One of our restaurant-equipment distributors wants a robot under their own name that carries dishes from the kitchen to the tables. Staff load it and pick a table. It drives there by itself, guests or waiters take the plates from either side, and it comes back. They expect to sell 200 a year. Three levels, 10 kg on each, 30 kg in all. Every level should take a 300 mm dinner plate lying flat, one of them needs room for 200 mm tall glasses, and the top one should sit 750 to 900 mm off the floor.

It runs at 1.2 m/s among guests, children and chair legs, 11 hours on a charge, and has to recharge itself overnight in 8 hours at most. It must turn round in a 650 mm aisle and be no taller than 1.1 m, so staff see over it. Two people carry it up steps at delivery, so 45 kg empty at most. Floors are tile or wood, with ramps up to 5 degrees and 5 mm door strips, and it meets both fully loaded. From full speed it has to stop within half a metre on dry tile. The emergency stop must work even if the software hangs. Soup will get spilled on it, so keep that away from the electrics, and no cables where guests can reach. The distributor's own technicians do the service: a battery swap in ten minutes, without taking the body off.

We assemble here and have the usual mix in house and nearby: machining, sheet metal, welding, casting, plastics moulding and forming, printing, extrusion, tube bending, rubber, springs, circuit boards and paint. Tell me straight if any of these numbers can't be met.

**Design reasoning**

**What the dining room asks for**

1. **Loads.** The model's pieces add up to about 38 kg empty, so 68 kg or 667 N loaded. Starting at 0.5 m/s² up a 5° ramp takes 58 N for the slope, 34 N for acceleration and about 13 N of rolling resistance, 105 N in all.
2. **Footprint.** To turn round in a 650 mm aisle, the robot must spin about its own middle. The drive wheels therefore stand on the centre line of a round base.

**Keeping the drive wheels on the floor**

3. **Five wheels, with two rockers.** One castor stands in front. On each side a rocker carries a drive wheel 78 mm ahead of its pivot and a castor 92 mm behind it.
   - *Three wheels* lose. To resist tipping backward as well as the rear castors do, the axle would have to sit about 150 mm further back. The nose would then sweep a circle of about 860 mm.
   - *Fixed castors front and rear* lose. At the foot of a 5° ramp they would lift the drive wheels 8 to 9 mm off the floor.
4. **Grip grows with the load.** Driving forward, the pivots take 199/277 of a load centred over the axle, and the rockers pass 115/193 of that to the drive wheels. That is 43 %, or 286 N, which gives 171 N of grip at friction 0.6. The ramp needs 105 N.
5. **Door strips.** A 50 mm castor needs 0.75 of its load as push to climb 5 mm. The push acts at the floor, 42 mm below the pivots, and so shifts load from the drive wheels to the castors. With that, the front castor needs 148 N against 149 N of grip, and the rear pair, climbing together, 161 N against 159 N. That is 5.2 N m a wheel, within the motors' peak, but from a standstill the drive wheels would slip. Larger castors must cure that, or the run-up it takes must be worked out. At 8 mm the front castor would need 217 N, and the drive wheels would slip.
6. **Springs and dampers.** Two opposed springs per rocker (6.5 N/mm, 72 N at rest) and a hydraulic damper tie it to the frame, so the rear castors also resist pitch. Rubber pads stop the swing at ±5.5°.

**Motors inside the wheels**

7. **Hub motors, direct drive.** A 130 mm tyre at 180 rpm gives 1.2 m/s. The ramp needs 105 N × 0.065 m / 2 = 3.4 N m a wheel, against 3.5 rated and 7 peak. A 150 mm wheel would need 3.9. A geared motor inboard of the wheel would have about 60 mm between rocker and battery cover, too short for motor and gearhead in line.
8. **Axle.** It is C45, 15 mm with a 9 mm bore for the lead. A bump of 450 N, over three times the wheel's static load, gives 450 × 44 / 266 mm³ = 74 MPa where the flat for the clamp begins. Two M5 screws clamp it with about 8 kN, which holds some 17 N m by friction, and a flat backs that up. A 6003 bearing locates the drum, a 6001 floats under a wave washer, and a lip seal keeps mop water out.

**Three levels open to both sides**

9. **An upright loop, open left and right.** It holds each shelf at both ends. The alternative is a rear column with cantilevered shelves. With 10 kg spread over it, a 10 mm acrylic shelf would sag about 6 mm there, against 0.5 mm here.
10. **Load path.** Two U-shaped aluminium ribs, 20 × 8, stand between the loop's skins. Stainless brackets carry the shelves on them, and four M6 bolts join them to ears on the top deck. Hexagon posts lead the load down to a 3 mm S355 base plate.
11. **Level heights.** The loop's floor lies at 424 mm and the shelves at 578 and 810 mm. Clear heights in the middle are 144, 222 and 144 mm. The floor is round, which costs us flat standing room there.

**Seeing, stopping and staying dry**

12. **Sensing.** A laser scanner looks out through a slot about 200 mm above the floor. Seven ultrasonic sensors cover glass and the way back to the dock. A depth camera tilted 30° down sees table tops, and a bump strip covers the front.
13. **Stop.** The button has two channels. One is wired through the power board to the motor driver's quick-stop input. The other drops the drive relay about 2 s later, when the robot stands.
14. **Energy.** A 25.6 V, 25 Ah lithium iron phosphate pack holds 640 Wh. Charging at 4.2 A through two rear contacts takes 6 hours.
15. **Spills.** A seal closes the joint between waist and loop, caps cover the bolts in the loop's floor, and the top deck roofs the controller. A gasket and a hood protect the waist hatch at the rear. The base hatch has a gasket but no vents, as soup would run in through them; air enters through the wheel wells instead, and how warm the driver gets is to be tested. A film behind each speaker grille keeps soup out of the waist, and a sponge ring closes the 2 mm gap that the slot's floor leaves round the scanner.
16. **Cables.** Motor leads leave through the hollow axles and keep a slack loop at each rocker. The loop's leads run between its skins to three plugs behind the waist hatch.

**How it is made at 200 a year**

- *Large shells:* vacuum-formed ABS, routed, drilled and, unless black, painted. The loop is two identical halves, because its crown would lock a one-piece shell on the tool.
- *Visor and console:* injection-moulded ABS, because they need bosses, trays and screw wells on the inside.
- *Plate, decks, brackets, rails:* laser-cut sheet, bent where needed. Steel is powder-coated; the shelf brackets are stainless.
- *Rockers:* milled 6061 bar. *Beam and posts:* sawn and tapped bar.
- *Pins, axles, drums, motor covers:* turned.
- *End caps, vent hood, charging block:* nylon powder prints.
- *Bought:* stators, magnet rings, bearings, castors, dampers, battery, driver, computer, sensors, screen and buttons.

**Order of assembly**

1. Press the nuts into the base plate and fit the front castor. Hang the rockers on the cross beam and screw it under the plate.
2. Build the hub motors, fit the rear castors, and clamp the motors into the rockers from below.
3. Add the charging block, battery cover with driver, scanner and lower posts. Draw the spring rails down on the springs and hang in the dampers.
4. Lower the base shell, slide in the battery and screw on its gate.
5. Fit the mid deck, computer, boards, speakers, top deck and waist.
6. Build the loop on a bench round its ribs, bolt it down and plug it in.
7. Fit camera, eye boards, window, console, hatches and shelves.

**Service.** The battery comes out to the rear after four hatch screws, two gate screws, the battery's plug and the plugs of the two ultrasonic sensors in the hatch. Fuses and the loop's plugs lie behind the waist hatch.

**Check against the brief**

| Target | Verdict |
|---|---|
| 10 kg a level, 30 kg in all | shelves sag under 1 mm by calculation with the load in the middle; the whole robot is to be load-tested |
| 300 mm plate flat on every level | met on both shelves; **missed** on the round floor, where it rests on its rim 78 mm up and can rock; a flat shelf 90 mm above its lowest point must carry this level, and as 144 − 90 = 54 mm is too low for a filled plate and a hand, the loop must grow 50 mm taller, for 104 mm clear |
| 200 mm glasses on one level | met, 222 mm |
| Top level 750 to 900 mm | met, 810 mm, or 860 mm with the taller loop |
| Turn in 650 mm | met, 572 mm over the end caps |
| Height 1.1 m | met, 1,000 mm, or 1,050 mm with the taller loop |
| 45 kg empty | 38 kg by adding up the model's pieces, which leaves 7 kg for ballast, brakes, larger castors, the added shelf, the taller loop and a larger pack; to be weighed |
| 1.2 m/s | met at 180 rpm; whether the sensors see guests, children and chair legs early enough for the 0.36 m stop is to be worked out from their range and delay, and tested, as a 7 mm bump strip acts too late at this speed |
| 11 hours | 640 Wh at an estimated 55 W, which leaves 640 / 11 − 55 = 3 W for the coils of the brakes asked for below, likely too little without a larger pack; to be tested |
| Recharge in 8 h | 6 h at 4.2 A, and a larger pack may hold 4.2 × 8 = 33.6 Ah at most; the dock is still to be designed, so to be tested |
| 5° ramp, loaded | torque and dry grip suffice; to be tested |
| 5 mm strip, loaded | not shown from a standstill: the rear castors need 161 N and dry tile gives 159 N; larger castors or a run-up to be settled before release, then tested |
| Stop within 0.5 m, dry | quick stop about 0.36 m estimated, to be tested; an ordinary stop, ramped at 0.5 m/s², takes 1.4 m, so where that is too long, the driver brakes as hard as in a quick stop on the controller's command, without tripping the stop circuit, which waits for a reset on the screen |
| Stop without software | two hard-wired channels; to be tested |
| Spills | to be tested; the power board and the computer lie beside the top deck's roof and rely on the seals above them |
| No cables in reach | met above the base, **missed** under it: a few leads run under the base plate, behind the skirt and above its lower edge; a cover screwed under them must close them in, and how it clears the turning castors and the rockers is to be worked out |
| Battery swap in 10 min | to be timed |
| 200 a year | processes suit it; moulds and forming tools are not costed |

**Weak spots**

- Empty, a push of about 373 N × 78 / 831 = 35 N on the visor, 831 mm above the pivots, starts to lift the front castor. About 50 N brings the rockers to their stops, and little is left before it falls. The rear castors must move back on a wider base (the aisle leaves 650 − 572 = 78 mm), with ballast low down; how much withstands a leaning child, whose push the taller loop raises by 50 mm, is to be worked out and tested, and ballast costs ramp torque. The model that follows lacks every change asked for here and in the table; all of them hold up its release.
- On wet tile the stop takes about 0.6 m.
- There is no parking brake. Without supply the motors are shorted, but the robot creeps down a 5° ramp at an estimated 0.2 m/s, so it must not be parked there. An emergency stop on a ramp ends the same way, so each drive wheel needs a spring-applied brake, which costs room and current. At 45 kg empty and 75 kg loaded, the most the brief allows, it must hold at least 64 N × 0.065 m / 2 = 2.1 N m.
- It takes no sills above 5 mm from a crawl, and from a standstill its rear castors may not climb even a 5 mm strip.

design.py (build123d, millimetres) builds the pieces and their assembly, and ends with product, the parts list, where each made piece names the folder of its shop programs. Its other words: bodies: what moves as one, the first standing still; joins: how the copies of a body hold; joints: a tree, each at 0 in the pose drawn; holds_by: the pair that keeps a setting, or hand, or load; stops: copies that meet at the end of a range; loops: pins that close a linkage; rolls: how it runs on the floor; springs: their two ends; cables: drawn only; order: each copy with the way it comes from, and how far; show: about six seconds of the product at work; along: threaded on before the wire is fixed; carries: the load of its use; yearly: how many are made in a year; spec: the ratings, loads, sizes and flows of such a product; drives: what moves each axis; tools: tool points with their payload. Part 1 of 4:

FILE: design.py
"""Loop-body restaurant delivery robot. The front looks toward -y; angles round the body count from the front toward +x, its left."""
import functools
import math

from build123d import *


# Base
WALL = 3  # formed ABS shells
GLUE = 0.2  # bond line
BASE_R, BASE_Z, SKIRT_TOP, SKIRT_DRAFT = 272, 50, 76, 2.5
SHOULDER_R, BASE_TOP, SHOULDER_EDGE = 236, 181, 6
BASE_OPENING_R = 215
BUMPER_T, BUMPER_ANGLE = 7, 96
CAP_ANGLE, CAP_W, CAP_T, CAP_Z = 99, 28, 14, (44, 88)
SONAR_ANGLES, SONAR_Z, SONAR_PITCH = (-58, -29, 0, 29, 58), 103, 22
REAR_SONAR_ANGLES = (165, -165)  # in the base hatch; they watch the way onto the dock
SONAR_CAN, SLEEVE_D, SLEEVE_FLANGE = 16, 19, 21.5
SQUEEZE, SLEEVE_BEAD = 0.4, 20.6  # silicone sleeves are so much tight, and a bead keeps them behind the wall
STRIP_ANGLE, STRIP_H, STRIP_T, STRIP_HOLE = 39, 30, 1.5, 19.5
TAPE = 0.1  # adhesive film behind the two strips and on the ribs
SHELL_SCREW_ANGLES, SHELL_SCREW_Z = (CAP_ANGLE, -CAP_ANGLE, 130, -130, 165, -165), 57
BACKING_ANGLES = (25, -25)  # tabs behind the bump strip
SHELL_POST_ANGLES, SHELL_POST_R = (20, -20, 65, -65), 222  # padded posts under the shell's top carry its front, where the bump strip leaves no room for screws
BUMPER_LEAD_ANGLE, BUMPER_LEAD_R, BUMPER_LEAD_Z = -50, 232, 60

# Service hatches at the rear
HATCH_T, HATCH_GAP, HATCH_CORNER, VENT, VENT_PITCH = 2, 1.2, 6, 6, 12  # the hatches lie on their nuts' heads
BASE_DOOR, BASE_PANEL, BASE_DOOR_Z = (198, 88), (234, 96), 119  # the pack slides out here
WAIST_DOOR, WAIST_PANEL, WAIST_DOOR_Z = (132, 90), (176, 110), 301  # for the fuses, the power board and the plugs
HATCH_SCREW_EDGE, HATCH_SCREW_IN = 8, 12  # from the panel's side, and from the door's top and bottom
BASE_GASKET = (3, 2, 0.5)  # width, thickness and distance from the base's door, which the panel laps by only 4 at the top
GASKET_W, GASKET_T, GASKET_OUT, HATCH_WASHER = 8, 3, 1, (9, 4.3, 0.8)  # sponge all round the waist's door, inside its screws
WAIST_GAP = HATCH_GAP + HATCH_WASHER[2]  # washers on the nuts' heads let the sponge be squeezed by a third
HOOD, HOOD_DOWN, HOOD_GAP, HOOD_WALL = (124, 60), 6, 7, 2.5  # it sheds spills past the waist's vents, is open below, and stiffens the hatch against its gasket
RIVET_HOLE, RIVET_HEAD = 6, (9, 1)  # M4 blind rivet nut

# Scanner slot and waist
LINER_R = 234
ISLAND, ISLAND_Y, ISLAND_DRAFT = (290, 276, 70), 46, 5  # the liner's raised middle hides posts and cables
RING_Z, RING_TOP = 209, 250
RING_SCREW_ANGLES, RING_SCREW_Z = (45, -45, 135, -135), 218
WAIST_R, WAIST_Z, WAIST_SLOPE = 222, 232, (0.43, 0.31)  # the cone narrows faster at the sides than at front and rear
NECK_R, NECK_Z, NECK_TOP, NECK_DRAFT = 166, 360, 460, 1.5
NECK_SEAL_H, NECK_SEAL_LEG = 20, 1.5  # the grey band under the loop
SADDLE_GAP, NECK_SEAL_SQUEEZE = 4, 0.8  # the seal's crown fills the gap, and takes up the scatter of the two shells
GRILLE_ANGLES, GRILLE_Z, GRILLE_RINGS, GRILLE_HOLE = (52, -52), 338, ((0, 1), (17, 8), (33, 15)), 4.5
GRILLE_FILM = (78, 0.1)  # thin enough for sound

# Loop; heights in this group count from its middle
LOOP_Z, LOOP_STRAIGHT = 689, 164
LOOP_R, LOOP_SIDE_R, LOOP_HALF, LOOP_EDGE, OPENING_R = 229, 221, 171, 29, 183
LINING_HALF = LOOP_HALF - 3
LIP_R, LIP_DEPTH, LIP_DRAFT, LIP_EDGE = 188, 20, 4, 6  # the shell's rim turns in and laps the lining
STRAP_W, STRAP_T = 30, 1.5  # behind the joint of the two halves
EAR_HOLE, EAR_HOLE_Y, STOP_HOLE, PLUG_HOLE, PLUG_HOLE_UP = 64, 79, 50, 44, 14
RIB_X, RIB_W, RIB_T, RIB_RISE = 80, 20, 8, 24  # the ribs end so many degrees into the upper arc
STAY_L, STAY_STUD, STAY_ANGLE = 30, 6, 20  # standoffs on the ribs carry the shell
BOLT_ANGLE, BOLT_WELL = 26, 14  # the four capped bolts in the loop's floor
SHELF_TOPS, SHELF_T, SHELF_L, SHELF_W, SHELF_BOW = (121, -111), 10, 346, 336, 11
SHELF_STUD_Y, SHELF_STUD, SHELF_HOLE, SHELF_WASHER = 161, (5, 18), 6.5, (10, 5.3, 1)  # four dome nuts hold each shelf down; 10 kg on its edge pull on the far two with about 50 N
BRACKET_T, BRACKET_W, BRACKET_DROP, BRACKET_SCREW = 2, 40, 24, 15
VISOR_Y, VISOR_Z, VISOR_EDGE, VISOR_WALL = -243, 184, 3, 2.5
VISOR_ROWS = ((0, 244, -53, 53, 51), (-28, 262, -76, 60, 64), (-108, 276, -92, 75, 81))  # depth, width, bottom, top, corner radius
WINDOW, WINDOW_T = (230, 92, 44), 2
EYE_X, EYE = 66, (20, 66)
EYE_BOARD, EYE_SCREW_X, EYE_BOSS, EYE_SOCKET_Y = (44, 72), 17, 9, 26
WINDOW_LEDGE, TRAY_DEPTH, DIFFUSER_LAP = 5, 13, 4  # the eye boards lie in a tray behind the window
CAMERA, CAMERA_AT, CAMERA_TILT, CAMERA_HOLE = (60, 17, 11), (0, 22, -17.5), 30, 13  # between the eyes; it sees table tops, and the floor from 0.6 m ahead
VISOR_FILLET = 1.5  # in the corners between the visor's walls
SPRUE_HOLE = 8  # where the visor's sprue is drilled out
CONSOLE_LEAN, CONSOLE_R, CONSOLE_UP, CONSOLE_WALL = 37, 241, 13, 3
CONSOLE_ROWS = ((0, 270, 186), (-70, 310, 200))  # depth, width, length
SCREEN, SCREEN_UP, BUTTON_X, BUTTON_UP = (165, 100), 42, 45, -46  # 7-inch panel and the two buttons
SCREEN_BOARD, SCREEN_BOARD_UP, SCREEN_PLUG = (110, 44, 4), 20, (12, 22, 6.5)  # video and touch board, and its USB-C plug
STOP_PANEL_HOLE, BUTTON_HOLE = 22.5, 16.2  # for a 22 mm (IEC 60947-5-1) and a 16 mm push button
CONSOLE_SCREW_X, CONSOLE_WELL = 112, 10
NUT_PANEL = 2  # the panel that the buttons' nuts are drawn for

# Chassis
SHEET, THIN = 3, 2
PLATE_R, PLATE_Z, TAB_W, TAB_END = 260, 70, 20, 6.5
EDGE_BREAK, TAB_CORNER = 0.4, 3  # on what a hand meets under the skirt
PLATE_TOP = PLATE_Z + SHEET
POST_X, POST_Y, POST_AF, POST_THREAD = 112, 45, 19, 20
MID_DECK_R, MID_DECK_Z, TOP_DECK_Z = 208, 228, 360
MID_DECK_TOP, LINER_TOP = MID_DECK_Z + SHEET, MID_DECK_Z - 0.1  # the liner's free side needs a little room
TOP_DECK_HALF, CRADLE_Y, EAR_W = 126, 63, 44
TRUNK_HOLES, TRUNK_HOLE, LEAD_HOLE = ((96, 105), (92, 0), (-92, 0)), 40, 20
LINER_SCREWS = ((60, -55), (-60, -55), (85, 140), (-85, 140))
SOCKET_BRACKET, SOCKET_SCREW_Y = (100, 90, 305), 40  # width, face and lower edge; the loop's leads plug in here, behind the waist hatch
SOCKETS, SOCKET_Z, SOCKET_HOLE = {"signals": 0, "camera": 30, "screen": -30}, 325, 16.2  # for M16 x 1.5 panel sockets
FRONT_CASTOR = (0, -222)
CASTOR_D, CASTOR_W, CASTOR_PLATE, CASTOR_HOLES, CASTOR_TRAIL = 50, 20, 60, 48, 23
BATTERY, BATTERY_Y, BATTERY_PAD, BATTERY_PLAY, BATTERY_SOCKET = (160, 270, 80), 15, 3, 0.5, (55, 60)
GATE, GATE_Z, CUSHION, CUSHION_GAP = (195, 32), 108, (80, 20, 5), 3.5  # the gate's foam is squeezed by 30 %
BATTERY_SCREWS, COVER_FOOT, COVER_FOOT_END = (183, 170), 16, 115
BATTERY_HEADROOM, TOP_CUSHION_Y = CUSHION[2] + BATTERY_PLAY, 90  # two cushions keep the pack from jumping, and stand clear of it as it slides
COVER_TOP = PLATE_TOP + BATTERY_PAD + BATTERY[2] + BATTERY_HEADROOM + THIN
LIDAR_Y, LIDAR_Z, LIDAR_D, LIDAR_PCD, ACCESS_HOLE = -168, 168, 76, 48, 7
LIDAR_BRACKET, LIDAR_FEET = (104, 58), (126, 36)
LIDAR_SEAL, LIDAR_SEAL_SQUEEZE = (90, LIDAR_D + 2 * TAPE, 6), 1.5  # a sponge ring on the scanner, squeezed by a quarter under the slot liner
DRIVER, DRIVER_Y, DRIVER_SCREWS = (120, 68, 30), 22, (134, 50)  # on top of the battery cover
CHARGE_W, CHARGE_Y, CHARGE_T, CONTACT_X, CONTACT_L = 96, 254, 18, 24, 30
CONTACT_HEAD, CONTACT_NUT = (14, 3), 4.7
CHARGE_SCREWS, CHARGE_LEAD = ((41, 243), (-41, 243)), (115, 109)
RECEIVER, RECEIVER_Z, RECEIVER_LEAD_HOLE = (8, 12), 56, 3  # two infrared eyes steer the robot onto the dock
CHARGE_NOTCH = (CHARGE_W + 4, BASE_DOOR_Z - BASE_DOOR[1] / 2 + 5)  # width and top; the shell drops over the charging block
CONTACT_Z = (BASE_Z + PLATE_Z) / 2
BOARD_T, BOARD_CORNER, STANDOFF = 1.6, 3, 10
POWER_BOARD, POWER_BOARD_AT, POWER_SCREWS = (140, 100), (0, 122), (130, 90)
CONTROL_BOARD, CONTROL_SCREWS = (110, 76), (100, 66)
BOARD_Z = MID_DECK_Z + STANDOFF
POWER_PLUGS = {"battery": (-40, 50), "enable": (-10, 50), "drive": (20, 50), "charge": (48, 50), "power button": (-52, -50), "stop button": (-36, -50), "controller": (18, -50), "computer": (48, -50)}
FUSES, FUSE_PEG = ((-29, 22), (45, 22)), 2.4  # the blade fuse holders
CONTROL_PLUGS = {
    **{f"sonar {k + 1}": (-40 + 20 * k, -26) for k in range(5)}, "sonar 6": (45, -15), "sonar 7": (-45, -15), "dock 1": (28, -15), "dock 2": (28, -5), "bump strip": (-46, 4),
    "driver": (-36, 27), "supply": (-8, 27), "eyes": (16, 27), "computer": (36, 27)}
COMPUTER, COMPUTER_Y, COMPUTER_SCREWS = (120, 100, 40), -130, (134, 70)
SPEAKER_CUT, SPEAKER_PITCH, SPEAKER_BACK = 61, 53, 16  # 66 mm loudspeaker
SPEAKER_LEG_R, SPEAKER_FOOT_R, SPEAKER_FOOT_X, SPEAKER_BRACKET_W = 183, 195, 22, 76

# Empty, a push of 36 N on the visor leans it 0.7 degrees and 50 N reach the stops; it settles without a bounce. Stiffer springs would take the wheels' grip at a ramp's foot.
# It is rated for 5 mm strips: on dry tile (friction 0.6) the 50 mm front castor climbs one from a crawl, empty or loaded. It takes no sills.
# With 30 kg aboard, the stop from 1.2 m/s takes 0.6 s dry and 1 s wet (0.3), with all five wheels down. The driver ramps ordinary commands at 0.5 m/s2, brakes as hard as in a quick stop when the controller asks for it, and backs at 0.2 m/s at most.
WHEEL_X, TYRE_D, TYRE_W = 210, 130, 40
ARM_X, ARM_W, ARM_BOSS, ARM_TAIL, TAIL_END = 155.5, 25, 14, 16, 31
ARM_TOP, ARM_BELLY, ARM_HUMP, CAP_ROOM = PLATE_TOP + ARM_TAIL, 61, 46, 31  # its top above and below the plate; half lengths of the hump over the axle and of the room under it
ARM_NOSE, ARM_RISER, HORN_W = (-82, 34), (110, 129), 16  # the nose's end and sole; from where to where the tail rises through the plate
PIVOT_Y, PIVOT_Z, PIN_D, BUSH_D = 78, 42, 15, 17  # low, so that driving and braking hardly shift the wheels' loads
PIN_COLLAR, PIN_SHANK, PIN_TIGHT, PIN_PLAY = (23, 2), 28, 0.03, 0.04
BUSH_L, BUSH_FLANGE, SHIM, END_PLAY = 11, (23, 1), (21, 15.1, 1), 0.2
SWING = 5.5  # the foot and the crest of a 5 degree ramp take 3.6
BEAM, BEAM_SCREWS, BEAM_SCREW_X = (280, 30, 40), (22, 18), 119  # under the plate; a pivot pin is pressed into each end
REAR_CASTOR_X, REAR_CASTOR_Y, CASTOR_FOOT = ARM_X - CASTOR_HOLES / 2, 170, 68
SPRING_WIRE, SPRING_D, SPRING_COILS, SPRING_FREE, SPRING_L = 2.2, 20, 6.5, 51, 40  # 6.5 N/mm; 72 N at rest, and still pressing at either stop
SPRING_YS, SEAT_FLANGE, SEAT_SPIGOT, SEAT_PEG, PEG_HOLE = (-8, REAR_CASTOR_Y), (22, 2), (15.2, 3), (7.7, 3), (8, 4)
RAIL_X, RAIL_Z = POST_X + POST_AF / 2, ARM_TOP + SPRING_L + 2 * SEAT_FLANGE[1]  # an angle on the lower posts roofs the springs
RAIL_W, RAIL_TOP, RAIL_LEG = 50, 176, (7, 20)  # the leg's lower edge in front, and its upper edge at the rear, lie so far over the roof
RAIL_YS = (-86, -24, 65, 185)  # front end, start of the roof, start of the leg's slope, rear end
DAMPER_Y, DAMPER_L, DAMPER_STROKE, DAMPER_HOLE = -72, 120, 35, 22  # it stands at half stroke
DAMPER_TUBE, DAMPER_ROD, DAMPER_EYE = (15, 88), (6, 72), (14, 14)  # diameter, and length from the eye or width
SHOULDER_SCREW, DAMPER_WASHER = (8, 16), (12, 6.4, 1.6)  # ISO 7379 with an M6 thread
PAD_D, PAD_T, PAD_YS = 20, 5, (-66, 135)  # over the arm's nose, under the plate; over its horn, under the rail
WHEEL_WELL, ARM_WELL, LEAD_WELL = (181, 241, 72), (138, 53), (102, 18)  # from x, to x and half length; from x and half length
CASTOR_NOTCH, TAIL_NOTCH_Y = (94, 171, 127), 104  # from x, to x, and from y out through the rim; the arm's part begins sooner
AXLE_CAP, AXLE_CAP_SCREW = (20, 48, 8), 15

# Hub motor; places along its axle count outward from the tyre's middle
DRUM_D, DRUM_BORE, DRUM_ROOM, DRUM_LIP = 114, 98, 88, (118, 2)
TYRE_BORE = DRUM_D + 0.1  # bonded on
DRUM_FLOOR, DRUM_BOSS = 17, (38, 28)
COVER_T, COVER_HUB, COVER_SPIGOT, COVER_PCD = 5, 46, 2.5, 106
INNER_BEARING, OUTER_BEARING, SEAL = (17, 35, 10), (12, 28, 8), (16, 30, 7)  # 6003, 6001 and the lip seal
COVER_FACE = -TYRE_W / 2
CODE_RING, PRELOAD_GAP = (50, 40, 2), 0.8  # the ring lies in a recess of the cover; a wave washer preloads the bearings
BEARING_FACE = COVER_FACE - CODE_RING[2]
SEAL_Z = BEARING_FACE - INNER_BEARING[2] - SEAL[2] - 1
STATOR_D, STATOR_YOKE, STATOR_Z, STATOR_TEETH = 86, 54, (-13, 11), 18
SLOT_MOUTH, END_TURNS, HALL_ANGLES = 2.5, 3.5, (130, 190, 250)  # three slots apart, or 120 electrical degrees
MAGNET_BORE, MAGNET_Z = 87, (-14, 12)
AXLE_D, AXLE_END, AXLE_COLLAR, AXLE_BORE, AXLE_FLAT, AXLE_WIRE_HOLE = 17, -69, 21, 9, 6.5, (7, -17.5)
AXLE_SHANK, BEARING_SEAT, AXLE_LEAD = 15, 17.01, 1.5  # it steps up by cones from the clamp to the seal's track and the k6 seat, so lip and bearing pass freely up to their places
MOTOR_LEAD, LEAD_SLEEVE, MOTOR_LEAD_X = 7, 46, 110  # the lead leaves its sleeve straight and rises there
PHASE_WIRE, SENSOR_LEAD, WIRE_SLEEVE = 2, 2.5, (6.2, 6)  # 1 mm2 a phase
KEY, KEY_DEPTH, KEY_Z = (5, 16), 3, -1  # DIN 6885 key
CIRCLIPS = {15: (14.3, 2.2, 3.6, 3.3), 17: (16.2, 2.3, 3.8, 3.3)}  # DIN 471: groove, width, lug, gap
GROOVE = 1.1  # width of a DIN 471 groove
LEAD_IN, PRESS = 0.5, 0.01  # a bearing's press fit takes this much a side

# Threads
DRUM_THREAD, BEAM_THREAD, ARM_THREAD, CONTACT_THREAD = 9, 15, 14, 15  # lengths
CORE = {3: 2.5, 4: 3.3, 5: 4.2, 6: 5, 8: 6.8}
CLEARANCE = {3: 3.4, 4: 4.5, 5: 5.5, 6: 6.6, 8: 9}
CLINCH = {3: (4.2, 6.3, 1.5), 4: (5.4, 7.9, 2), 6: (8.7, 11, 4)}  # shank, body, height
BUTTON_HEAD = {3: (5.7, 1.65, 2), 4: (7.6, 2.2, 2.5), 6: (10.5, 3.3, 4)}  # ISO 7380: diameter, height, key
CAP_HEAD = {4: (7, 4, 3), 5: (8.5, 5, 4), 6: (10, 6, 5), 8: (13, 8, 6)}  # ISO 4762

UP = (Align.CENTER, Align.CENTER, Align.MIN)
DOWN = (Align.CENTER, Align.CENTER, Align.MAX)
FLIP = Rot(180, 0, 0)


def sin(degrees):
    return math.sin(math.radians(degrees))


def cos(degrees):
    return math.cos(math.radians(degrees))


def tan(degrees):
    return math.tan(math.radians(degrees))


def corners(width, length, x=0, y=0):
    return [(x + i * width / 2, y + j * length / 2) for i in (1, -1) for j in (1, -1)]


def facing(angle, radius, z, lean=0):
    """A plane on the body's outside that looks outward, and upward by lean."""
    return Plane((radius * sin(angle), -radius * cos(angle), z), (cos(angle), sin(angle), 0), (sin(angle) * cos(lean), -cos(angle) * cos(lean), sin(lean)))


def outline(*points):
    with BuildSketch() as sketch:
        with BuildLine():
            Polyline(*points, close=True)
        make_face()
    return sketch.sketch


def folded(thickness, *points):
    """The section of sheet along a middle line, bent at an inside radius of one thickness."""
    points = [Vector(p) for p in points]
    ways = [(b - a).normalized() for a, b in zip(points, points[1:])]
    turns = list(zip([ways[0], *ways], [*ways, ways[-1]]))
    across = [Vector(-(a + b).Y, (a + b).X) / (1 + a.dot(b)) * thickness / 2 for a, b in turns]
    with BuildSketch() as section:
        add(outline(*[p + n for p, n in zip(points, across)], *[p - n for p, n in zip(points, across)][::-1]))
        for point, n, (a, b) in list(zip(points, across, turns))[1:-1]:
            inward = n if a.cross(b).Z > 0 else -n
            fillet(section.vertices().sort_by_distance(point + inward)[0], thickness)
            fillet(section.vertices().sort_by_distance(point - inward)[0], 2 * thickness)
    return section.sketch


def turned(*points):
    """A solid of revolution about z from its (radius, z) outline."""
    return Solid.revolve((Plane.XZ * outline(*points)).face(), 360, Axis.Z)


def tapped(d, depth):
    Hole(d / 2, depth)
    Hole(CORE[d] / 2, depth + d / 2)


def tab(seat, lean, plate_z, root_r, width):
    """A tab bent down from a round plate, toward the front; its outer face lies on the seat."""
    middle = seat.offset(-SHEET / 2).origin
    end = middle - seat.y_dir * TAB_END
    knee = middle + seat.y_dir * ((plate_z + SHEET / 2 - middle.Z) / cos(lean))
    with BuildPart() as part:
        with BuildSketch(Plane.YZ):
            add(folded(SHEET, (-root_r, knee.Z), (knee.Y, knee.Z), (end.Y, end.Z)))
        extrude(amount=width / 2, both=True)
    return part.part


# ---------------------------------------------------------------- outer bodies
SKIRT_R = BASE_R - (SKIRT_TOP - BASE_Z) * tan(SKIRT_DRAFT)
SHOULDER = Edge.make_tangent_arc((SKIRT_R, SKIRT_TOP), (-sin(SKIRT_DRAFT), cos(SKIRT_DRAFT)), (SHOULDER_R, BASE_TOP))


def on_skirt(angle, z=SHELL_SCREW_Z):
    return facing(angle, BASE_R - (z - BASE_Z) * tan(SKIRT_DRAFT), z, SKIRT_DRAFT)


def on_shoulder(angle, z=SONAR_Z):
    lean = math.degrees(math.asin((z - SHOULDER.arc_center.Y) / SHOULDER.radius))
    return facing(angle, SHOULDER.arc_center.X + SHOULDER.radius * cos(lean), z, lean)


def on_waist(angle, z):
    """The plane that touches the waist's cone there."""
    a, b = (WAIST_R - slope * (z - WAIST_Z) for slope in WAIST_SLOPE)
    radius = 1 / math.hypot(sin(angle) / a, cos(angle) / b)
    x, y = radius * sin(angle), -radius * cos(angle)
    normal = Vector(x / a**2, y / b**2, WAIST_SLOPE[0] * x**2 / a**3 + WAIST_SLOPE[1] * y**2 / b**3)
    return Plane((x, y, z), Vector(0, 0, 1).cross(normal), normal)


def on_lining(x, side, z, radius=OPENING_R):
    """A plane in one of the loop's round ends that looks toward that end's centre; side is 1 at the rear."""
    centre = math.copysign(LOOP_STRAIGHT / 2, z)
    out = Vector(0, side * math.sqrt(OPENING_R**2 - (z - centre) ** 2), z - centre) / OPENING_R
    return Plane(Vector(x, 0, centre) + out * radius, (1, 0, 0), -out)


def base_section(inset, bottom):
    """Half of the base's upright section, inset from its outside."""
    with BuildSketch() as section:
        with BuildLine():
            Polyline((SHOULDER_R, BASE_TOP), (-20, BASE_TOP), (-20, 0), (BASE_R + BASE_Z * tan(SKIRT_DRAFT), 0), (SKIRT_R, SKIRT_TOP))
            add(SHOULDER)
        make_face()
        fillet(section.vertices().sort_by_distance((SHOULDER_R, BASE_TOP))[0], SHOULDER_EDGE)
        if inset:
            offset(amount=-inset, kind=Kind.INTERSECTION)
        with Locations((0, bottom)):
            Rectangle(2 * BASE_R, 2 * BASE_TOP, align=Align.MIN, mode=Mode.INTERSECT)
    return section.sketch


@functools.cache
def base_body(inset=0, bottom=BASE_Z):
    edges = base_section(inset, bottom).edges()
    shoulder = edges.filter_by(GeomType.CIRCLE).sort_by(SortBy.RADIUS)[-1]  # its circle would cross the axis, so a spline follows it
    swept = Edge.make_spline([shoulder @ (k / 8) for k in range(9)], [shoulder % 0, shoulder % 1])
    return Solid.revolve(Plane.XZ * Face(Wire([swept if edge == shoulder else edge for edge in edges])), 360, Axis.Z)


def cone_body(inset, bottom, top):
    with BuildPart() as cone:
        for z in (bottom, top):
            with BuildSketch(Plane.XY.offset(z)):
                a, b = (WAIST_R - slope * (z - WAIST_Z) - inset * math.hypot(1, slope) for slope in WAIST_SLOPE)
                add(Face(Wire.make_circle(1)).transform_geometry(Matrix([[a, 0, 0, 0], [0, b, 0, 0], [0, 0, 1, 0]])))
        loft(ruled=True)
    return cone.part


def neck_body(inset, top=NECK_TOP):
    radius = lambda z: NECK_R - inset - (z - NECK_Z) * tan(NECK_DRAFT)
    return turned((0, NECK_Z - 20), (radius(NECK_Z - 20), NECK_Z - 20), (radius(top), top), (0, top))


@functools.cache
def waist_body(inset=0, bottom=WAIST_Z, top=NECK_TOP):
    with BuildPart() as waist:
        add(cone_body(inset, bottom, NECK_TOP - 20))
        add(neck_body(inset, top))
    return waist.part


def loop_section(inset):
    """The loop's crowned section, with its width along x and the radius along y."""
    half = LOOP_HALF - inset
    crown = [(x, LOOP_R - inset - (LOOP_R - LOOP_SIDE_R) * (x / LOOP_HALF) ** 2) for x in (-half, -half / 2, 0, half / 2, half)]
    with BuildSketch() as section:
        with BuildLine():
            Polyline(crown[-1], (half, 0), (-half, 0), crown[0])
            Spline(*crown)
        make_face()
        fillet(section.vertices().group_by(Axis.Y)[-1], LOOP_EDGE - inset)
    return section.face()


def looped(section):
    """A section swept round both ends and along both sides of the loop."""
    end = Pos(0, 0, LOOP_STRAIGHT / 2) * Solid.revolve(section, 180, Axis.X)
    side = Pos(0, 0, -LOOP_STRAIGHT / 2) * Solid.extrude(section, (0, 0, LOOP_STRAIGHT))
    with BuildPart() as loop:
        add([end, side, FLIP * end, FLIP * side])
    return loop.part


@functools.cache
def loop_body(inset=0):
    return looped(loop_section(inset))


def half_loop_body(inset=0):
    """The loop's left half, with a dish in its side whose wall becomes the lip round the opening."""
    side, floor = LOOP_HALF - inset, LOOP_HALF - LIP_DEPTH - inset
    brim, foot = ((x, LIP_R + inset / cos(LIP_DRAFT) - (LOOP_HALF - x) * tan(LIP_DRAFT)) for x in (side, floor))
    with BuildSketch() as section:
        add(loop_section(inset))
        Rectangle(2 * LOOP_HALF, 2 * LOOP_R, align=Align.MIN, mode=Mode.INTERSECT)
        add(outline((floor, 0), (side, 0), brim, foot), mode=Mode.SUBTRACT)
        fillet(section.vertices().sort_by_distance(brim)[0], LIP_EDGE - inset)
        fillet(section.vertices().sort_by_distance(foot)[0], WALL + inset)
    return looped(section.face())


def island_body(inset, bottom, rim, flare=0):
    """The slot liner's floor and raised middle as one solid."""
    floor, top, side = BASE_TOP + WALL - inset, LINER_TOP - inset, inset * (1 - sin(ISLAND_DRAFT)) / cos(ISLAND_DRAFT)
    with BuildPart() as liner:
        add(turned((0, bottom), (rim + flare, bottom), (rim, floor), (0, floor)))
        with BuildSketch(Plane.XY.offset(floor)):
            with Locations((0, ISLAND_Y)):
                RectangleRounded(ISLAND[0] - 2 * side, ISLAND[1] - 2 * side, ISLAND[2] - side)
        extrude(amount=top - floor, taper=ISLAND_DRAFT)
        fillet(liner.edges().group_by(Axis.Z)[-1], 7 - inset)
        fillet(liner.faces().filter_by(Plane.XY).sort_by(Axis.Z)[1].inner_wires()[0].edges(), 4 + inset)
    return liner.part


CONSOLE = Pos(0, 0, LOOP_STRAIGHT / 2) * facing(180, CONSOLE_R * cos(CONSOLE_LEAN), CONSOLE_R * sin(CONSOLE_LEAN), CONSOLE_LEAN).location
VISOR = facing(0, -VISOR_Y, VISOR_Z).location


def saddle(place):
    """The loop with its bond line, as seen from a piece that is glued on at that place."""
    return place.inverse() * loop_body(-GLUE)


def visor_loft(inset):
    with BuildPart() as visor:
        for depth, width, bottom, top, corner in VISOR_ROWS:
            with BuildSketch(Plane.XY.offset(depth)):
                with Locations((0, (bottom + top) / 2)):
                    RectangleRounded(width - 2 * inset, top - bottom - 2 * inset, corner - inset)
        loft()
    return visor.part


def tray(grown):
    """The hollow behind the window, or its outside if grown by the wall."""
    with BuildPart() as hollow:
        with BuildSketch():
            RectangleRounded(WINDOW[0] + 2 * (grown - WINDOW_LEDGE), WINDOW[1] + 2 * (grown - WINDOW_LEDGE), WINDOW[2] + grown - WINDOW_LEDGE)
        extrude(amount=-TRAY_DEPTH - grown, taper=2)
        fillet(hollow.faces().sort_by(Axis.Z)[0].edges(), VISOR_FILLET + grown)
    return hollow.part


CAMERA_SEAT = Pos(*CAMERA_AT) * Rot(CAMERA_TILT, 0, 0)


def camera_pocket(grown):
    """The tilted seat in the tray's floor, or its outside if grown by the wall"""
    with BuildPart() as pocket:
        with BuildSketch(Plane(CAMERA_SEAT).offset(-grown)):
            with Locations((0, 2)):
                RectangleRounded(CAMERA[0] + 3 + 2 * grown, CAMERA[1] + 6 + 2 * grown, 1 + grown)
        extrude(amount=CAMERA[2] + 2 * grown, taper=-2)
        split(bisect_by=Plane.XY.offset(1 - TRAY_DEPTH), keep=Keep.BOTTOM)
    return pocket.part


EYES = [Pos(side * EYE_X, 0) for side in (-1, 1)]
EYE_SCREWS = [eye * Pos(side * EYE_SCREW_X, 0, -TRAY_DEPTH) for eye in EYES for side in (-1, 1)]


def visor_body():
    """What the cavity forms: the outside, the window's recess, and the tray with its holes."""
    with BuildPart() as plug_hole:  # behind the camera
        with Locations(CAMERA_AT):
            Cone(CAMERA_HOLE / 2 - 0.3, CAMERA_HOLE / 2 + 0.3, 20)
        add(camera_pocket(VISOR_WALL), mode=Mode.INTERSECT)
    with BuildPart() as visor:
        add(visor_loft(0))
        fillet(visor.faces().sort_by(Axis.Z)[-1].edges(), VISOR_EDGE)
        with BuildSketch():
            RectangleRounded(WINDOW[0] + 0.8, WINDOW[1] + 0.8, WINDOW[2] + 0.4)
        extrude(amount=-WINDOW_T, mode=Mode.SUBTRACT)
        add([tray(0), camera_pocket(0), plug_hole.part], mode=Mode.SUBTRACT)
        with Locations(*EYE_SCREWS):
            Cone(1.1, 1.2, EYE_BOSS, align=DOWN, mode=Mode.SUBTRACT)
        with Locations(*[eye * Pos(0, EYE_SOCKET_Y + 2, -TRAY_DEPTH) for eye in EYES]):  # for the boards' sockets
            Cylinder(9, VISOR_WALL, align=DOWN, mode=Mode.SUBTRACT)
    return visor.part


def visor_room():
    """What the core forms: the hollow round the tray and its bosses."""
    with BuildPart() as room:
        add(visor_loft(1.2 * VISOR_WALL))
        split(bisect_by=Plane.XY.offset(-WINDOW_T - VISOR_WALL), keep=Keep.BOTTOM)
        add([tray(VISOR_WALL), camera_pocket(VISOR_WALL)], mode=Mode.SUBTRACT)
        fillet(room.faces().sort_by(Axis.Z)[-1].edges(), VISOR_FILLET)
        with Locations(*EYE_SCREWS):
            Cone(3, 3.2, EYE_BOSS, align=DOWN, mode=Mode.SUBTRACT)
    return room.part


CROWN = (LOOP_R - LOOP_SIDE_R) / LOOP_HALF**2
CONSOLE_SEATS = [  # on the loop's crown, in the console's axes
    Plane((x, 0, LOOP_R - CROWN * x**2 - CONSOLE_R), (1, 0, -2 * CROWN * x), (2 * CROWN * x, 0, 1)) for x in (CONSOLE_SCREW_X, -CONSOLE_SCREW_X)]


def wells(d, above):
    """Drafted pillars from the console's face down to so far above its seats."""
    return [split(Pos(seat.origin.X, 0) * Cone(d / 2 - 0.5, d / 2, 20, align=DOWN), seat.offset(above), Keep.TOP) for seat in CONSOLE_SEATS]


CONSOLE_WELLS, CONSOLE_PILLARS = wells(CONSOLE_WELL, HATCH_GAP + HATCH_T), wells(CONSOLE_WELL + 4, HATCH_GAP)
CONSOLE_BORES = [bore - well for bore, well in zip(wells(CLEARANCE[5], 0), CONSOLE_WELLS)]


def console_loft(inset):
    with BuildPart() as console:
        for depth, width, length in CONSOLE_ROWS:
            with BuildSketch(Plane.XY.offset(depth - inset)):
                with Locations((0, CONSOLE_UP)):
                    RectangleRounded(width - 2 * inset, length - 2 * inset, 10 - inset)
        loft(ruled=True)
        fillet(console.faces().sort_by(Axis.Z)[-1].edges(), 5 - inset)
    return console.part


def console_body():
    with BuildPart() as console:
        add(console_loft(0))
        add(CONSOLE_WELLS, mode=Mode.SUBTRACT)
    return console.part


def console_room():
    """What the core forms: the hollow round the wells, and the holes of the screws, the screen and the power button."""
    with BuildPart() as room:
        add(console_loft(CONSOLE_WALL))
        add(CONSOLE_PILLARS, mode=Mode.SUBTRACT)
        add(CONSOLE_BORES)
        with BuildSketch():
            with Locations((0, SCREEN_UP)):
                RectangleRounded(SCREEN[0] + 1, SCREEN[1] + 1, 1)
            with Locations((BUTTON_X, BUTTON_UP)):
                Circle(BUTTON_HOLE / 2)
        extrude(amount=-2 * CONSOLE_WALL)
    return room.part


# ---------------------------------------------------------------- base and waist
SLEEVE_SEATS = [on_shoulder(a).offset(TAPE + STRIP_T if abs(a) < STRIP_ANGLE else 0) for a in SONAR_ANGLES]
SLEEVE_SEATS += [on_shoulder(a).offset(HATCH_GAP + HATCH_T) for a in REAR_SONAR_ANGLES]
SONAR_PAIR = [Pos(side * SONAR_PITCH / 2, 0) for side in (-1, 1)]
GRILLE = [Pos(r * sin(360 * (k + 0.5) / count), r * cos(360 * (k + 0.5) / count)) for r, count in GRILLE_RINGS for k in range(count)]
RING_SEATS = [on_waist(a, RING_SCREW_Z).offset(-WALL - GLUE) for a in RING_SCREW_ANGLES]
POSTS = corners(2 * POST_X, 2 * POST_Y)
BASE_HATCH, WAIST_HATCH = facing(180, 0, BASE_DOOR_Z).location, facing(180, 0, WAIST_DOOR_Z).location


def hatch_seats(surface, door, panel, z):
    """Where the four screws beside a door meet the shell."""
    seats = []
    for x, up in corners(panel[0] - 2 * HATCH_SCREW_EDGE, door[1] - 2 * HATCH_SCREW_IN):
        seat = surface(180, z + up)
        for _ in range(4):  # the waist is not quite round
            seat = surface(180 - math.degrees(math.asin(x / math.hypot(seat.origin.X, seat.origin.Y))), z + up)
        seats.append(seat)
    return seats


BASE_HATCH_SEATS, WAIST_HATCH_SEATS = hatch_seats(on_shoulder, BASE_DOOR, BASE_PANEL, BASE_DOOR_Z), hatch_seats(on_waist, WAIST_DOOR, WAIST_PANEL, WAIST_DOOR_Z)
SHELL_HOLES = [
    *[(seat.location, RIVET_HOLE) for seat in BASE_HATCH_SEATS],
    *[(on_shoulder(a).location * can, SLEEVE_D) for a in SONAR_ANGLES for can in SONAR_PAIR],
    *[(on_skirt(a).location, CLEARANCE[4]) for a in SHELL_SCREW_ANGLES],
    (on_skirt(BUMPER_LEAD_ANGLE, BUMPER_LEAD_Z).location, 6),
]
LINER_HOLES = [  # for the scanner, the grommets, the posts, and the liner's own screws
    ([(0, LIDAR_Y)], LIDAR_D + 4), (TRUNK_HOLES, TRUNK_HOLE + 12), (POSTS, POST_AF + 6), (LINER_SCREWS, CLEARANCE[4])]


def doorway(size, corner=HATCH_CORNER):
    with BuildPart() as way:
        with BuildSketch():
            RectangleRounded(*size, corner)
        extrude(amount=2 * BASE_R)
    return way.part


def make_base_shell():
    with BuildPart() as shell:
        add(base_body())
        add(base_body(WALL, BASE_Z - 10), mode=Mode.SUBTRACT)
        with Locations((0, 0, BASE_TOP)):
            Cylinder(BASE_OPENING_R, 4 * WALL, mode=Mode.SUBTRACT)
        for place, d in SHELL_HOLES:
            with Locations(place):
                Cylinder(d / 2, 4 * WALL, mode=Mode.SUBTRACT)
        with Locations((0, BASE_R, CHARGE_NOTCH[1])):
            Box(CHARGE_NOTCH[0], 40, 40, align=DOWN, mode=Mode.SUBTRACT)
        add(BASE_HATCH * doorway(BASE_DOOR), mode=Mode.SUBTRACT)
    return shell.part


STRIP, STRIP_PLAN = facing(0, 0, SONAR_Z).location, (2 * on_shoulder(STRIP_ANGLE).origin.X, STRIP_H, STRIP_H / 2 - 3)
STRIP_HOLES = [STRIP.inverse() * on_shoulder(a).offset(TAPE + STRIP_T).location * can for a in SONAR_ANGLES if abs(a) < STRIP_ANGLE for can in SONAR_PAIR]


def shoulder_belt(out, z=SONAR_Z, reach=STRIP_H):
    """The base above and below the height z, grown by so much, in the axes of a piece that lies on it there."""
    seats = [on_shoulder(90, z + k * reach / 3).offset(out).origin for k in range(-3, 4)]
    points = [(seat.X, seat.Z - z) for seat in seats]
    with BuildPart() as belt:
        with BuildSketch():
            with BuildLine():
                Spline(*points)
                Polyline(points[0], (0, points[0][1]), (0, points[-1][1]), points[-1])
            make_face()
        revolve(axis=Axis.Y)
    return belt.part


def make_sensor_strip():
    with BuildPart() as strip:
        with BuildSketch():
            RectangleRounded(*STRIP_PLAN)
        extrude(amount=2 * BASE_R)
        add(shoulder_belt(TAPE + STRIP_T), mode=Mode.INTERSECT)
        add(shoulder_belt(TAPE), mode=Mode.SUBTRACT)
        with Locations(*STRIP_HOLES):
            Cylinder(STRIP_HOLE / 2, 4 * WALL, mode=Mode.SUBTRACT)
    return strip.part


def make_end_cap():
    with BuildPart() as cap:
        with Locations((0, -BASE_R - CAP_T, CAP_Z[0])):
            Box(CAP_W, 2 * CAP_T, CAP_Z[1] - CAP_Z[0], align=(Align.CENTER, Align.MIN, Align.MIN))
        fillet([*cap.edges().filter_by(Axis.Y), *cap.faces().sort_by(Axis.Y)[0].edges()], 4)
        add(base_body(0, CAP_Z[0] - 10), mode=Mode.SUBTRACT)
        with Locations(on_skirt(0).offset(6)):
            Cylinder(4.25, CAP_T, align=UP, mode=Mode.SUBTRACT)
            Hole(CLEARANCE[4] / 2)
    return cap.part


def make_slot_liner():
    with BuildPart() as liner:
        add(island_body(0, BASE_TOP - 1, LINER_R))
        add(island_body(WALL, BASE_TOP - 10, LINER_R + 10), mode=Mode.SUBTRACT)
        for points, d in LINER_HOLES:
            with Locations(*points):
                Hole(d / 2)
    return liner.part


def make_waist_ring():
    with BuildPart() as ring:
        add(cone_body(WALL + GLUE, RING_Z, RING_TOP))
        add(cone_body(2 * WALL + GLUE, RING_Z - 5, RING_TOP + 5), mode=Mode.SUBTRACT)
        with Locations(*RING_SEATS):
            Cylinder(CLEARANCE[4] / 2, 4 * WALL, mode=Mode.SUBTRACT)
    return ring.part


def make_waist():
    with BuildPart() as waist:
        add(waist_body())
        add(waist_body(WALL, WAIST_Z - 5, NECK_TOP + 5), mode=Mode.SUBTRACT)
        add(Pos(0, 0, LOOP_Z) * loop_body(-SADDLE_GAP), mode=Mode.SUBTRACT)  # the top deck carries the loop, not this saddle
        add(WAIST_HATCH * doorway(WAIST_DOOR), mode=Mode.SUBTRACT)
        with Locations(*WAIST_HATCH_SEATS):
            Cylinder(RIVET_HOLE / 2, 4 * WALL, mode=Mode.SUBTRACT)
        with Locations(*[on_waist(a, GRILLE_Z).location * hole for a in GRILLE_ANGLES for hole in GRILLE]):
            Cylinder(GRILLE_HOLE / 2, 20, mode=Mode.SUBTRACT)
    return waist.part


def grille_film(angle):
    """Stuck behind a grille, it keeps soup out and lets sound through."""
    with BuildPart() as film:
        with Locations(on_waist(angle, GRILLE_Z)):
            Cylinder(GRILLE_FILM[0] / 2, 40)
        add(cone_body(WALL + GLUE, WAIST_Z, NECK_Z + 20), mode=Mode.INTERSECT)
        add(cone_body(WALL + GLUE + GRILLE_FILM[1], WAIST_Z, NECK_Z + 20), mode=Mode.SUBTRACT)
    return film.part


def make_left_grille_film():
    return grille_film(GRILLE_ANGLES[0])


def make_right_grille_film():
    return grille_film(GRILLE_ANGLES[1])


def make_neck_seal():
    """Edge trim on the waist's saddle. Its crown is drawn into the loop by as much as it is squeezed."""
    rim = neck_body(0) - neck_body(WALL) - Pos(0, 0, LOOP_Z) * loop_body(-SADDLE_GAP)
    with BuildPart() as seal:
        add(neck_body(-NECK_SEAL_LEG))
        add(neck_body(WALL + NECK_SEAL_LEG), mode=Mode.SUBTRACT)
        add(Pos(0, 0, LOOP_Z - NECK_SEAL_H) * loop_body(), mode=Mode.INTERSECT)
        add(Pos(0, 0, LOOP_Z) * loop_body(NECK_SEAL_SQUEEZE), mode=Mode.SUBTRACT)
        add(rim, mode=Mode.SUBTRACT)
    return seal.part


def base_behind_hatch(out):
    return shoulder_belt(out, BASE_DOOR_Z, BASE_TOP - BASE_DOOR_Z)


def waist_behind_hatch(out):
    return WAIST_HATCH.inverse() * cone_body(-out, RING_Z, NECK_Z + 20)


def hatch(behind, gap, size, screws):
    with BuildPart() as panel:
        add(doorway(size, 2 * HATCH_CORNER))
        add(behind(gap + HATCH_T), mode=Mode.INTERSECT)
        add(behind(gap), mode=Mode.SUBTRACT)
        with Locations(*screws):
            Cylinder(CLEARANCE[5] / 2, 4 * WALL, mode=Mode.SUBTRACT)
    return panel.part


BASE_HATCH_SCREWS = [BASE_HATCH.inverse() * seat.offset(HATCH_GAP + HATCH_T).location for seat in BASE_HATCH_SEATS]
WAIST_HATCH_SCREWS = [WAIST_HATCH.inverse() * seat.offset(WAIST_GAP + HATCH_T).location for seat in WAIST_HATCH_SEATS]
REAR_SONAR_HOLES = [BASE_HATCH.inverse() * seat.location * can for seat in SLEEVE_SEATS[len(SONAR_ANGLES):] for can in SONAR_PAIR]


def make_base_hatch():
    with BuildPart() as panel:
        add(hatch(base_behind_hatch, HATCH_GAP, BASE_PANEL, BASE_HATCH_SCREWS))
        with Locations(*REAR_SONAR_HOLES):
            Cylinder(SLEEVE_D / 2, 4 * WALL, mode=Mode.SUBTRACT)
    return panel.part


def make_waist_hatch():
    with BuildPart() as panel:
        add(hatch(waist_behind_hatch, WAIST_GAP, WAIST_PANEL, WAIST_HATCH_SCREWS))
        with GridLocations(VENT_PITCH, VENT_PITCH, 9, 3):
            Cylinder(VENT / 2, 2 * BASE_R, align=UP, mode=Mode.SUBTRACT)
    return panel.part


def gasket(behind, gap, door, width, thickness, out):
    """Stuck to the hatch, with its ends butted at the bottom. It is drawn into the shell by as much as it is squeezed."""
    outer, inner = (doorway([side + 2 * more for side in door], HATCH_CORNER + more) for more in (out + width, out))
    with BuildPart() as sponge:
        add(outer)
        add(inner, mode=Mode.SUBTRACT)
        add(behind(gap), mode=Mode.INTERSECT)
        add(behind(gap - thickness), mode=Mode.SUBTRACT)
    return sponge.part


def make_hatch_gasket():
    return gasket(waist_behind_hatch, WAIST_GAP, WAIST_DOOR, GASKET_W, GASKET_T, GASKET_OUT)


def make_base_gasket():
    return gasket(base_behind_hatch, HATCH_GAP, BASE_DOOR, *BASE_GASKET)


def make_vent_hood():
    face = WAIST_GAP + HATCH_T
    with BuildPart() as duct:
        with Locations((0, -HOOD_DOWN - HOOD_WALL - HOOD[1] / 2)):
            add(doorway((HOOD[0] - 2 * HOOD_WALL, 2 * HOOD[1]), HATCH_CORNER - HOOD_WALL))
        add(waist_behind_hatch(face + HOOD_GAP), mode=Mode.INTERSECT)
    with BuildPart() as hood:
        with BuildSketch() as plan:
            with Locations((0, -HOOD_DOWN)):
                Rectangle(*HOOD)
            fillet(plan.vertices().group_by(Axis.Y)[-1], HATCH_CORNER)
        extrude(amount=2 * BASE_R)
        add(waist_behind_hatch(face + HOOD_GAP + HOOD_WALL), mode=Mode.INTERSECT)
        add(waist_behind_hatch(face + GLUE), mode=Mode.SUBTRACT)
        add(duct.part, mode=Mode.SUBTRACT)
    return hood.part


# ---------------------------------------------------------------- loop
RIB_R = OPENING_R + WALL + TAPE
BOLT_Z = -LOOP_STRAIGHT / 2 - OPENING_R * cos(BOLT_ANGLE)
BRACKET_SCREW_ZS = [top - SHELF_T - BRACKET_SCREW for top in SHELF_TOPS]
STAYS = [(side, LOOP_STRAIGHT / 2 + OPENING_R * sin(STAY_ANGLE)) for side in (1, -1)] + [(1, -LOOP_STRAIGHT / 2 - OPENING_R)]  # under console and visor, and inside the neck
STAY_SCREW_R = LOOP_R - CROWN * (RIB_X - BUTTON_HEAD[4][0] / 2) ** 2
LOOP_OPENING_R, STRAP_R = OPENING_R + WALL + GLUE, LOOP_R - WALL - GLUE - STRAP_T
TURN_ROUND = Rot(0, 0, 180)
LOOP_FOOT = Pos(0, 0, -LOOP_STRAIGHT / 2 - LOOP_R - 1) * FLIP
LOOP_HOLES = [  # place, diameter and depth. Front and rear are alike, so that one half serves both sides; the visor hides what the front doesn't use
    *[(LOOP_FOOT * Pos(RIB_X, y), EAR_HOLE, 42) for y in (EAR_HOLE_Y, -EAR_HOLE_Y)],
    *[(on_lining(RIB_X, side, z, LOOP_R).location * FLIP, CLEARANCE[5], 8) for side, z in STAYS],
    *[hole for place, side, seat in ((CONSOLE, -1, CONSOLE_SEATS[1]), (TURN_ROUND * CONSOLE, 1, CONSOLE_SEATS[0])) for hole in (
        (place * Pos(side * BUTTON_X, BUTTON_UP), STOP_HOLE, 36), (place * Pos(side * BUTTON_X, PLUG_HOLE_UP), PLUG_HOLE, 24), (place * seat.offset(1).location, RIVET_HOLE, 6))]]


def make_loop_shell():
    """One of two halves. Their joint is filled and painted over; the body has no seam"""
    with BuildPart() as shell:
        add(half_loop_body())
        add(half_loop_body(WALL), mode=Mode.SUBTRACT)
        split(bisect_by=Plane.YZ.offset(GLUE / 2))
        with BuildSketch(Plane.YZ):
            SlotCenterToCenter(LOOP_STRAIGHT, 2 * LOOP_OPENING_R, rotation=90)
        extrude(amount=2 * LOOP_HALF, mode=Mode.SUBTRACT)
        for place, d, depth in LOOP_HOLES:
            with Locations(place):
                Cylinder(d / 2, depth, align=DOWN, mode=Mode.SUBTRACT)
    return shell.part


def hoop(inner_r, thickness):
    """A strip rolled round the loop; its ends meet at the top."""
    with BuildSketch() as band:
        SlotCenterToCenter(LOOP_STRAIGHT, 2 * (inner_r + thickness), rotation=90)
        SlotCenterToCenter(LOOP_STRAIGHT, 2 * inner_r, rotation=90, mode=Mode.SUBTRACT)
        with Locations((0, LOOP_STRAIGHT / 2 + inner_r)):
            Rectangle(GLUE, 4 * thickness, mode=Mode.SUBTRACT)
    return band.sketch


def make_seam_strap():
    with BuildPart() as strap:
        with BuildSketch(Plane.YZ):
            add(hoop(STRAP_R, STRAP_T))
        extrude(amount=STRAP_W / 2, both=True)
    return strap.part


LINING_HOLES = [(BOLT_Z, BOLT_WELL), *[(z, CLEARANCE[5]) for z in BRACKET_SCREW_ZS]]


def make_lining():
    with BuildPart() as lining:
        with BuildSketch(Plane.YZ):
            add(hoop(OPENING_R, WALL))
        extrude(amount=LINING_HALF, both=True)
        for z, d in LINING_HOLES:
            with Locations(*[on_lining(x, side, z) for x, side in corners(2 * RIB_X, 2)]):
                Cylinder(d / 2, 4 * WALL, mode=Mode.SUBTRACT)
    return lining.part


RIB_THREADS = [*[(side, z) for z in BRACKET_SCREW_ZS for side in (1, -1)], *STAYS]

def make_loop_rib():
    with BuildPart() as rib:
        with BuildSketch(Plane.YZ):
            add(hoop(RIB_R, RIB_T))
            with Locations((0, LOOP_STRAIGHT / 2)):
                add(outline((0, 0), (LOOP_R, LOOP_R * tan(RIB_RISE)), (LOOP_R, LOOP_R), (-LOOP_R, LOOP_R), (-LOOP_R, LOOP_R * tan(RIB_RISE))), mode=Mode.SUBTRACT)
        extrude(amount=RIB_W / 2, both=True)
        for spots, d in (([(1, BOLT_Z), (-1, BOLT_Z)], CLEARANCE[6]), (RIB_THREADS, 4)):
            with Locations(*[on_lining(0, side, z, RIB_R) for side, z in spots]):
                Cylinder(d / 2, 4 * RIB_T, mode=Mode.SUBTRACT)
    return rib.part


def shelf_plan():
    with BuildSketch() as plan:
        with BuildLine():
            x, y = SHELF_W / 2, SHELF_L / 2
            Line((-x, y), (x, y))
            ThreePointArc((x, y), (x + SHELF_BOW, 0), (x, -y))
            Line((x, -y), (-x, -y))
            ThreePointArc((-x, -y), (-x - SHELF_BOW, 0), (-x, y))
        make_face()
        fillet(plan.vertices(), 3)
    return plan.sketch


def make_shelf():
    with BuildPart() as shelf:
        extrude(shelf_plan(), amount=SHELF_T)
        with GridLocations(2 * RIB_X, 2 * SHELF_STUD_Y, 2, 2):
            Hole(SHELF_HOLE / 2)
    return shelf.part


def bracket_seat(level):
    """Where the leg of a rear shelf bracket lies across the lining's curve."""
    return on_lining(0, 1, BRACKET_SCREW_ZS[level], OPENING_R - 0.4)


def shelf_bracket(level):
    seat, z = bracket_seat(level), SHELF_TOPS[level] - SHELF_T - BRACKET_T / 2
    middle, down = seat.offset(BRACKET_T / 2).origin, seat.y_dir * -math.copysign(1, seat.y_dir.Z)
    knee, end = middle + down * ((z - middle.Z) / down.Z), middle + down * (BRACKET_DROP - BRACKET_SCREW - 2)
    with BuildPart() as bracket:
        with BuildSketch(Plane.YZ):
            add(folded(BRACKET_T, (SHELF_STUD_Y - 8, z), (knee.Y, z), (end.Y, end.Z)))
        extrude(amount=BRACKET_W / 2, both=True)
        fillet(bracket.edges().filter_by(Axis.Z).group_by(Axis.Y)[0], 4)
        for place, d in ((seat, CLEARANCE[4]), ((0, SHELF_STUD_Y, z), SHELF_STUD[0])):
            with Locations(place):
                Cylinder(d / 2, 3 * BRACKET_T, mode=Mode.SUBTRACT)
    return bracket.part


def make_upper_shelf_bracket():
    return shelf_bracket(0)


def make_lower_shelf_bracket():
    return shelf_bracket(1)


def make_visor():
    with BuildPart() as visor:
        add(visor_body())
        add(visor_room(), mode=Mode.SUBTRACT)
        add(saddle(VISOR), mode=Mode.SUBTRACT)
        Hole(SPRUE_HOLE / 2, TRAY_DEPTH + 2 * VISOR_WALL)
    return visor.part


def make_visor_window():
    with BuildPart() as window:
        with BuildSketch():
            RectangleRounded(*WINDOW)
            with GridLocations(2 * EYE_X, 0, 2, 1):
                RectangleRounded(*EYE, 1.5, mode=Mode.SUBTRACT)
        extrude(amount=WINDOW_T)
    return window.part


def make_eye_diffuser():
    with BuildPart() as diffuser:
        with BuildSketch():
            RectangleRounded(EYE[0] + 2 * DIFFUSER_LAP, EYE[1] + 2 * DIFFUSER_LAP, DIFFUSER_LAP)
        extrude(amount=WINDOW_T)
    return diffuser.part


def make_console():
    with BuildPart() as console:
        add(console_body())
        add(console_room(), mode=Mode.SUBTRACT)
        add(saddle(CONSOLE), mode=Mode.SUBTRACT)
        with Locations((-BUTTON_X, BUTTON_UP)):
            Hole(STOP_PANEL_HOLE / 2, 2 * CONSOLE_WALL)
    return console.part


# ---------------------------------------------------------------- chassis
SIDES = (1, -1)
CASTORS = [FRONT_CASTOR, *[(side * REAR_CASTOR_X, REAR_CASTOR_Y) for side in SIDES]]
CASTOR_SCREWS = corners(CASTOR_HOLES, CASTOR_HOLES, *FRONT_CASTOR)
BEAM_HOLES = [hole for side in SIDES for hole in corners(*BEAM_SCREWS, side * BEAM_SCREW_X, PIVOT_Y)]
DAMPER_X = (RAIL_X + SHEET + ARM_X - ARM_W / 2) / 2
SHELL_POSTS = [(SHELL_POST_R * sin(a), -SHELL_POST_R * cos(a)) for a in SHELL_POST_ANGLES]
PLATE_NUTS = [*corners(*BATTERY_SCREWS, 0, BATTERY_Y), *corners(*LIDAR_FEET, 0, LIDAR_Y)]
SOCKET_SCREWS = [(side * SOCKETS["camera"], SOCKET_SCREW_Y) for side in SIDES]
LEAD_HOLES = [CHARGE_LEAD, (BUMPER_LEAD_R * sin(BUMPER_LEAD_ANGLE), -BUMPER_LEAD_R * cos(BUMPER_LEAD_ANGLE))]
TAB_FACE, *TAB_SEATS = [on_skirt(a).offset(-WALL - 0.3) for a in (0, *SHELL_SCREW_ANGLES)]
SPEAKER_LEAN = math.degrees(math.asin(on_waist(GRILLE_ANGLES[0], GRILLE_Z).z_dir.Z))
SPEAKER = facing(0, math.hypot(*tuple(on_waist(GRILLE_ANGLES[0], GRILLE_Z).origin)[:2]), GRILLE_Z, SPEAKER_LEAN).offset(-SPEAKER_BACK)
SPEAKER_FEET = [tuple((Rot(0, 0, a) * Pos(side * SPEAKER_FOOT_X, -SPEAKER_FOOT_R)).position)[:2] for a in GRILLE_ANGLES for side in SIDES]
DECK_TAB_LEAN = math.degrees(math.asin(RING_SEATS[0].z_dir.Z))
DECK_TAB_R = math.hypot(RING_SEATS[0].origin.X, RING_SEATS[0].origin.Y)
DECK_TAB_SEATS = [facing(a, DECK_TAB_R, RING_SEATS[0].origin.Z, DECK_TAB_LEAN).offset(-WALL - 0.3) for a in (0, *RING_SCREW_ANGLES)]
CRADLE_SEATS = [Plane(Pos(0, 0, LOOP_Z) * on_lining(x, side, BOLT_Z, RIB_R + RIB_T).location) for x, side in corners(2 * RIB_X, 2)]
LIDAR_SCREWS = [(LIDAR_PCD / 2 * sin(a), LIDAR_PCD / 2 * cos(a)) for a in (0, 120, 240)]
BOARD_SCREWS = [*corners(*POWER_SCREWS[::-1], *POWER_BOARD_AT), *corners(*CONTROL_SCREWS)]


def holes(points, d):
    with Locations(*points):
        Circle(d / 2, mode=Mode.SUBTRACT)


def plate_plan():
    with BuildSketch() as plan:
        Circle(PLATE_R)
        with BuildSketch(mode=Mode.PRIVATE) as well:  # wheel, swing arm, motor lead, castor and damper
            half = [(WHEEL_WELL[1], WHEEL_WELL[2]), (WHEEL_WELL[0], WHEEL_WELL[2]), (WHEEL_WELL[0], ARM_WELL[1]), ARM_WELL, (ARM_WELL[0], LEAD_WELL[1]), LEAD_WELL]
            add(outline(*half, *[(x, -y) for x, y in half[::-1]]))
            fillet(well.vertices().group_by(Axis.X)[-1], 12)
            fillet([v for v in well.vertices() if v.X < WHEEL_X], 5)
            for x, y in ((CASTOR_NOTCH[0], CASTOR_NOTCH[2]), (ARM_WELL[0], TAIL_NOTCH_Y)):
                with Locations((x, y)):
                    Rectangle(CASTOR_NOTCH[1] - x, PLATE_R - y, align=Align.MIN)
            fillet([v for v in well.vertices() if PIVOT_Y < v.Y < REAR_CASTOR_Y], 5)
            with Locations((DAMPER_X, DAMPER_Y)):
                Circle(DAMPER_HOLE / 2)
            mirror(about=Plane.YZ)
        add(well.sketch, mode=Mode.SUBTRACT)
        fillet([v for v in plan.vertices() if v.Y > REAR_CASTOR_Y], 4)
        holes(CASTOR_SCREWS, CLINCH[6][0])
        holes(PLATE_NUTS, CLINCH[4][0])
        holes(POSTS + SHELL_POSTS, CLEARANCE[8])
        holes(BEAM_HOLES, CLEARANCE[5])
        holes(CHARGE_SCREWS, CLEARANCE[4])
        holes(LEAD_HOLES, LEAD_HOLE)
        holes([(x, y + LIDAR_Y) for x, y in LIDAR_SCREWS], ACCESS_HOLE)  # a long key reaches the scanner's screws
    return plan.sketch


def skirt_tab(broken=True):
    """It ends at the skirt's edge, where fingers lift the robot, so its corners are round and its edges are chamfered up to the screw."""
    blank = tab(TAB_FACE, SKIRT_DRAFT, PLATE_Z, PLATE_R - 5, TAB_W)
    with BuildPart() as part:
        add(blank)
        fillet(part.faces().sort_by(Axis.Z)[0].edges().sort_by(SortBy.LENGTH)[:2], TAB_CORNER)
        if broken:
            chamfer(part.faces().sort_by(Axis.Z)[0].edges().filter_by(Axis.X), EDGE_BREAK)
            add(blank.split(Plane.XY.offset(SHELL_SCREW_Z)))
    return part.part


def bent_plate(front):
    with BuildPart() as plate:
        with BuildSketch(Plane.XY.offset(PLATE_Z)):
            add(plate_plan())
        extrude(amount=SHEET)
        add([Rot(0, 0, a) * front for a in SHELL_SCREW_ANGLES + BACKING_ANGLES])
        with Locations(*TAB_SEATS):
            Cylinder(CLINCH[4][0] / 2, 3 * SHEET, mode=Mode.SUBTRACT)
    return plate.part


def make_base_plate():
    """The lower edges of its rim and wheel wells are to be broken like the tabs' ends, but are drawn sharp."""
    return bent_plate(skirt_tab())
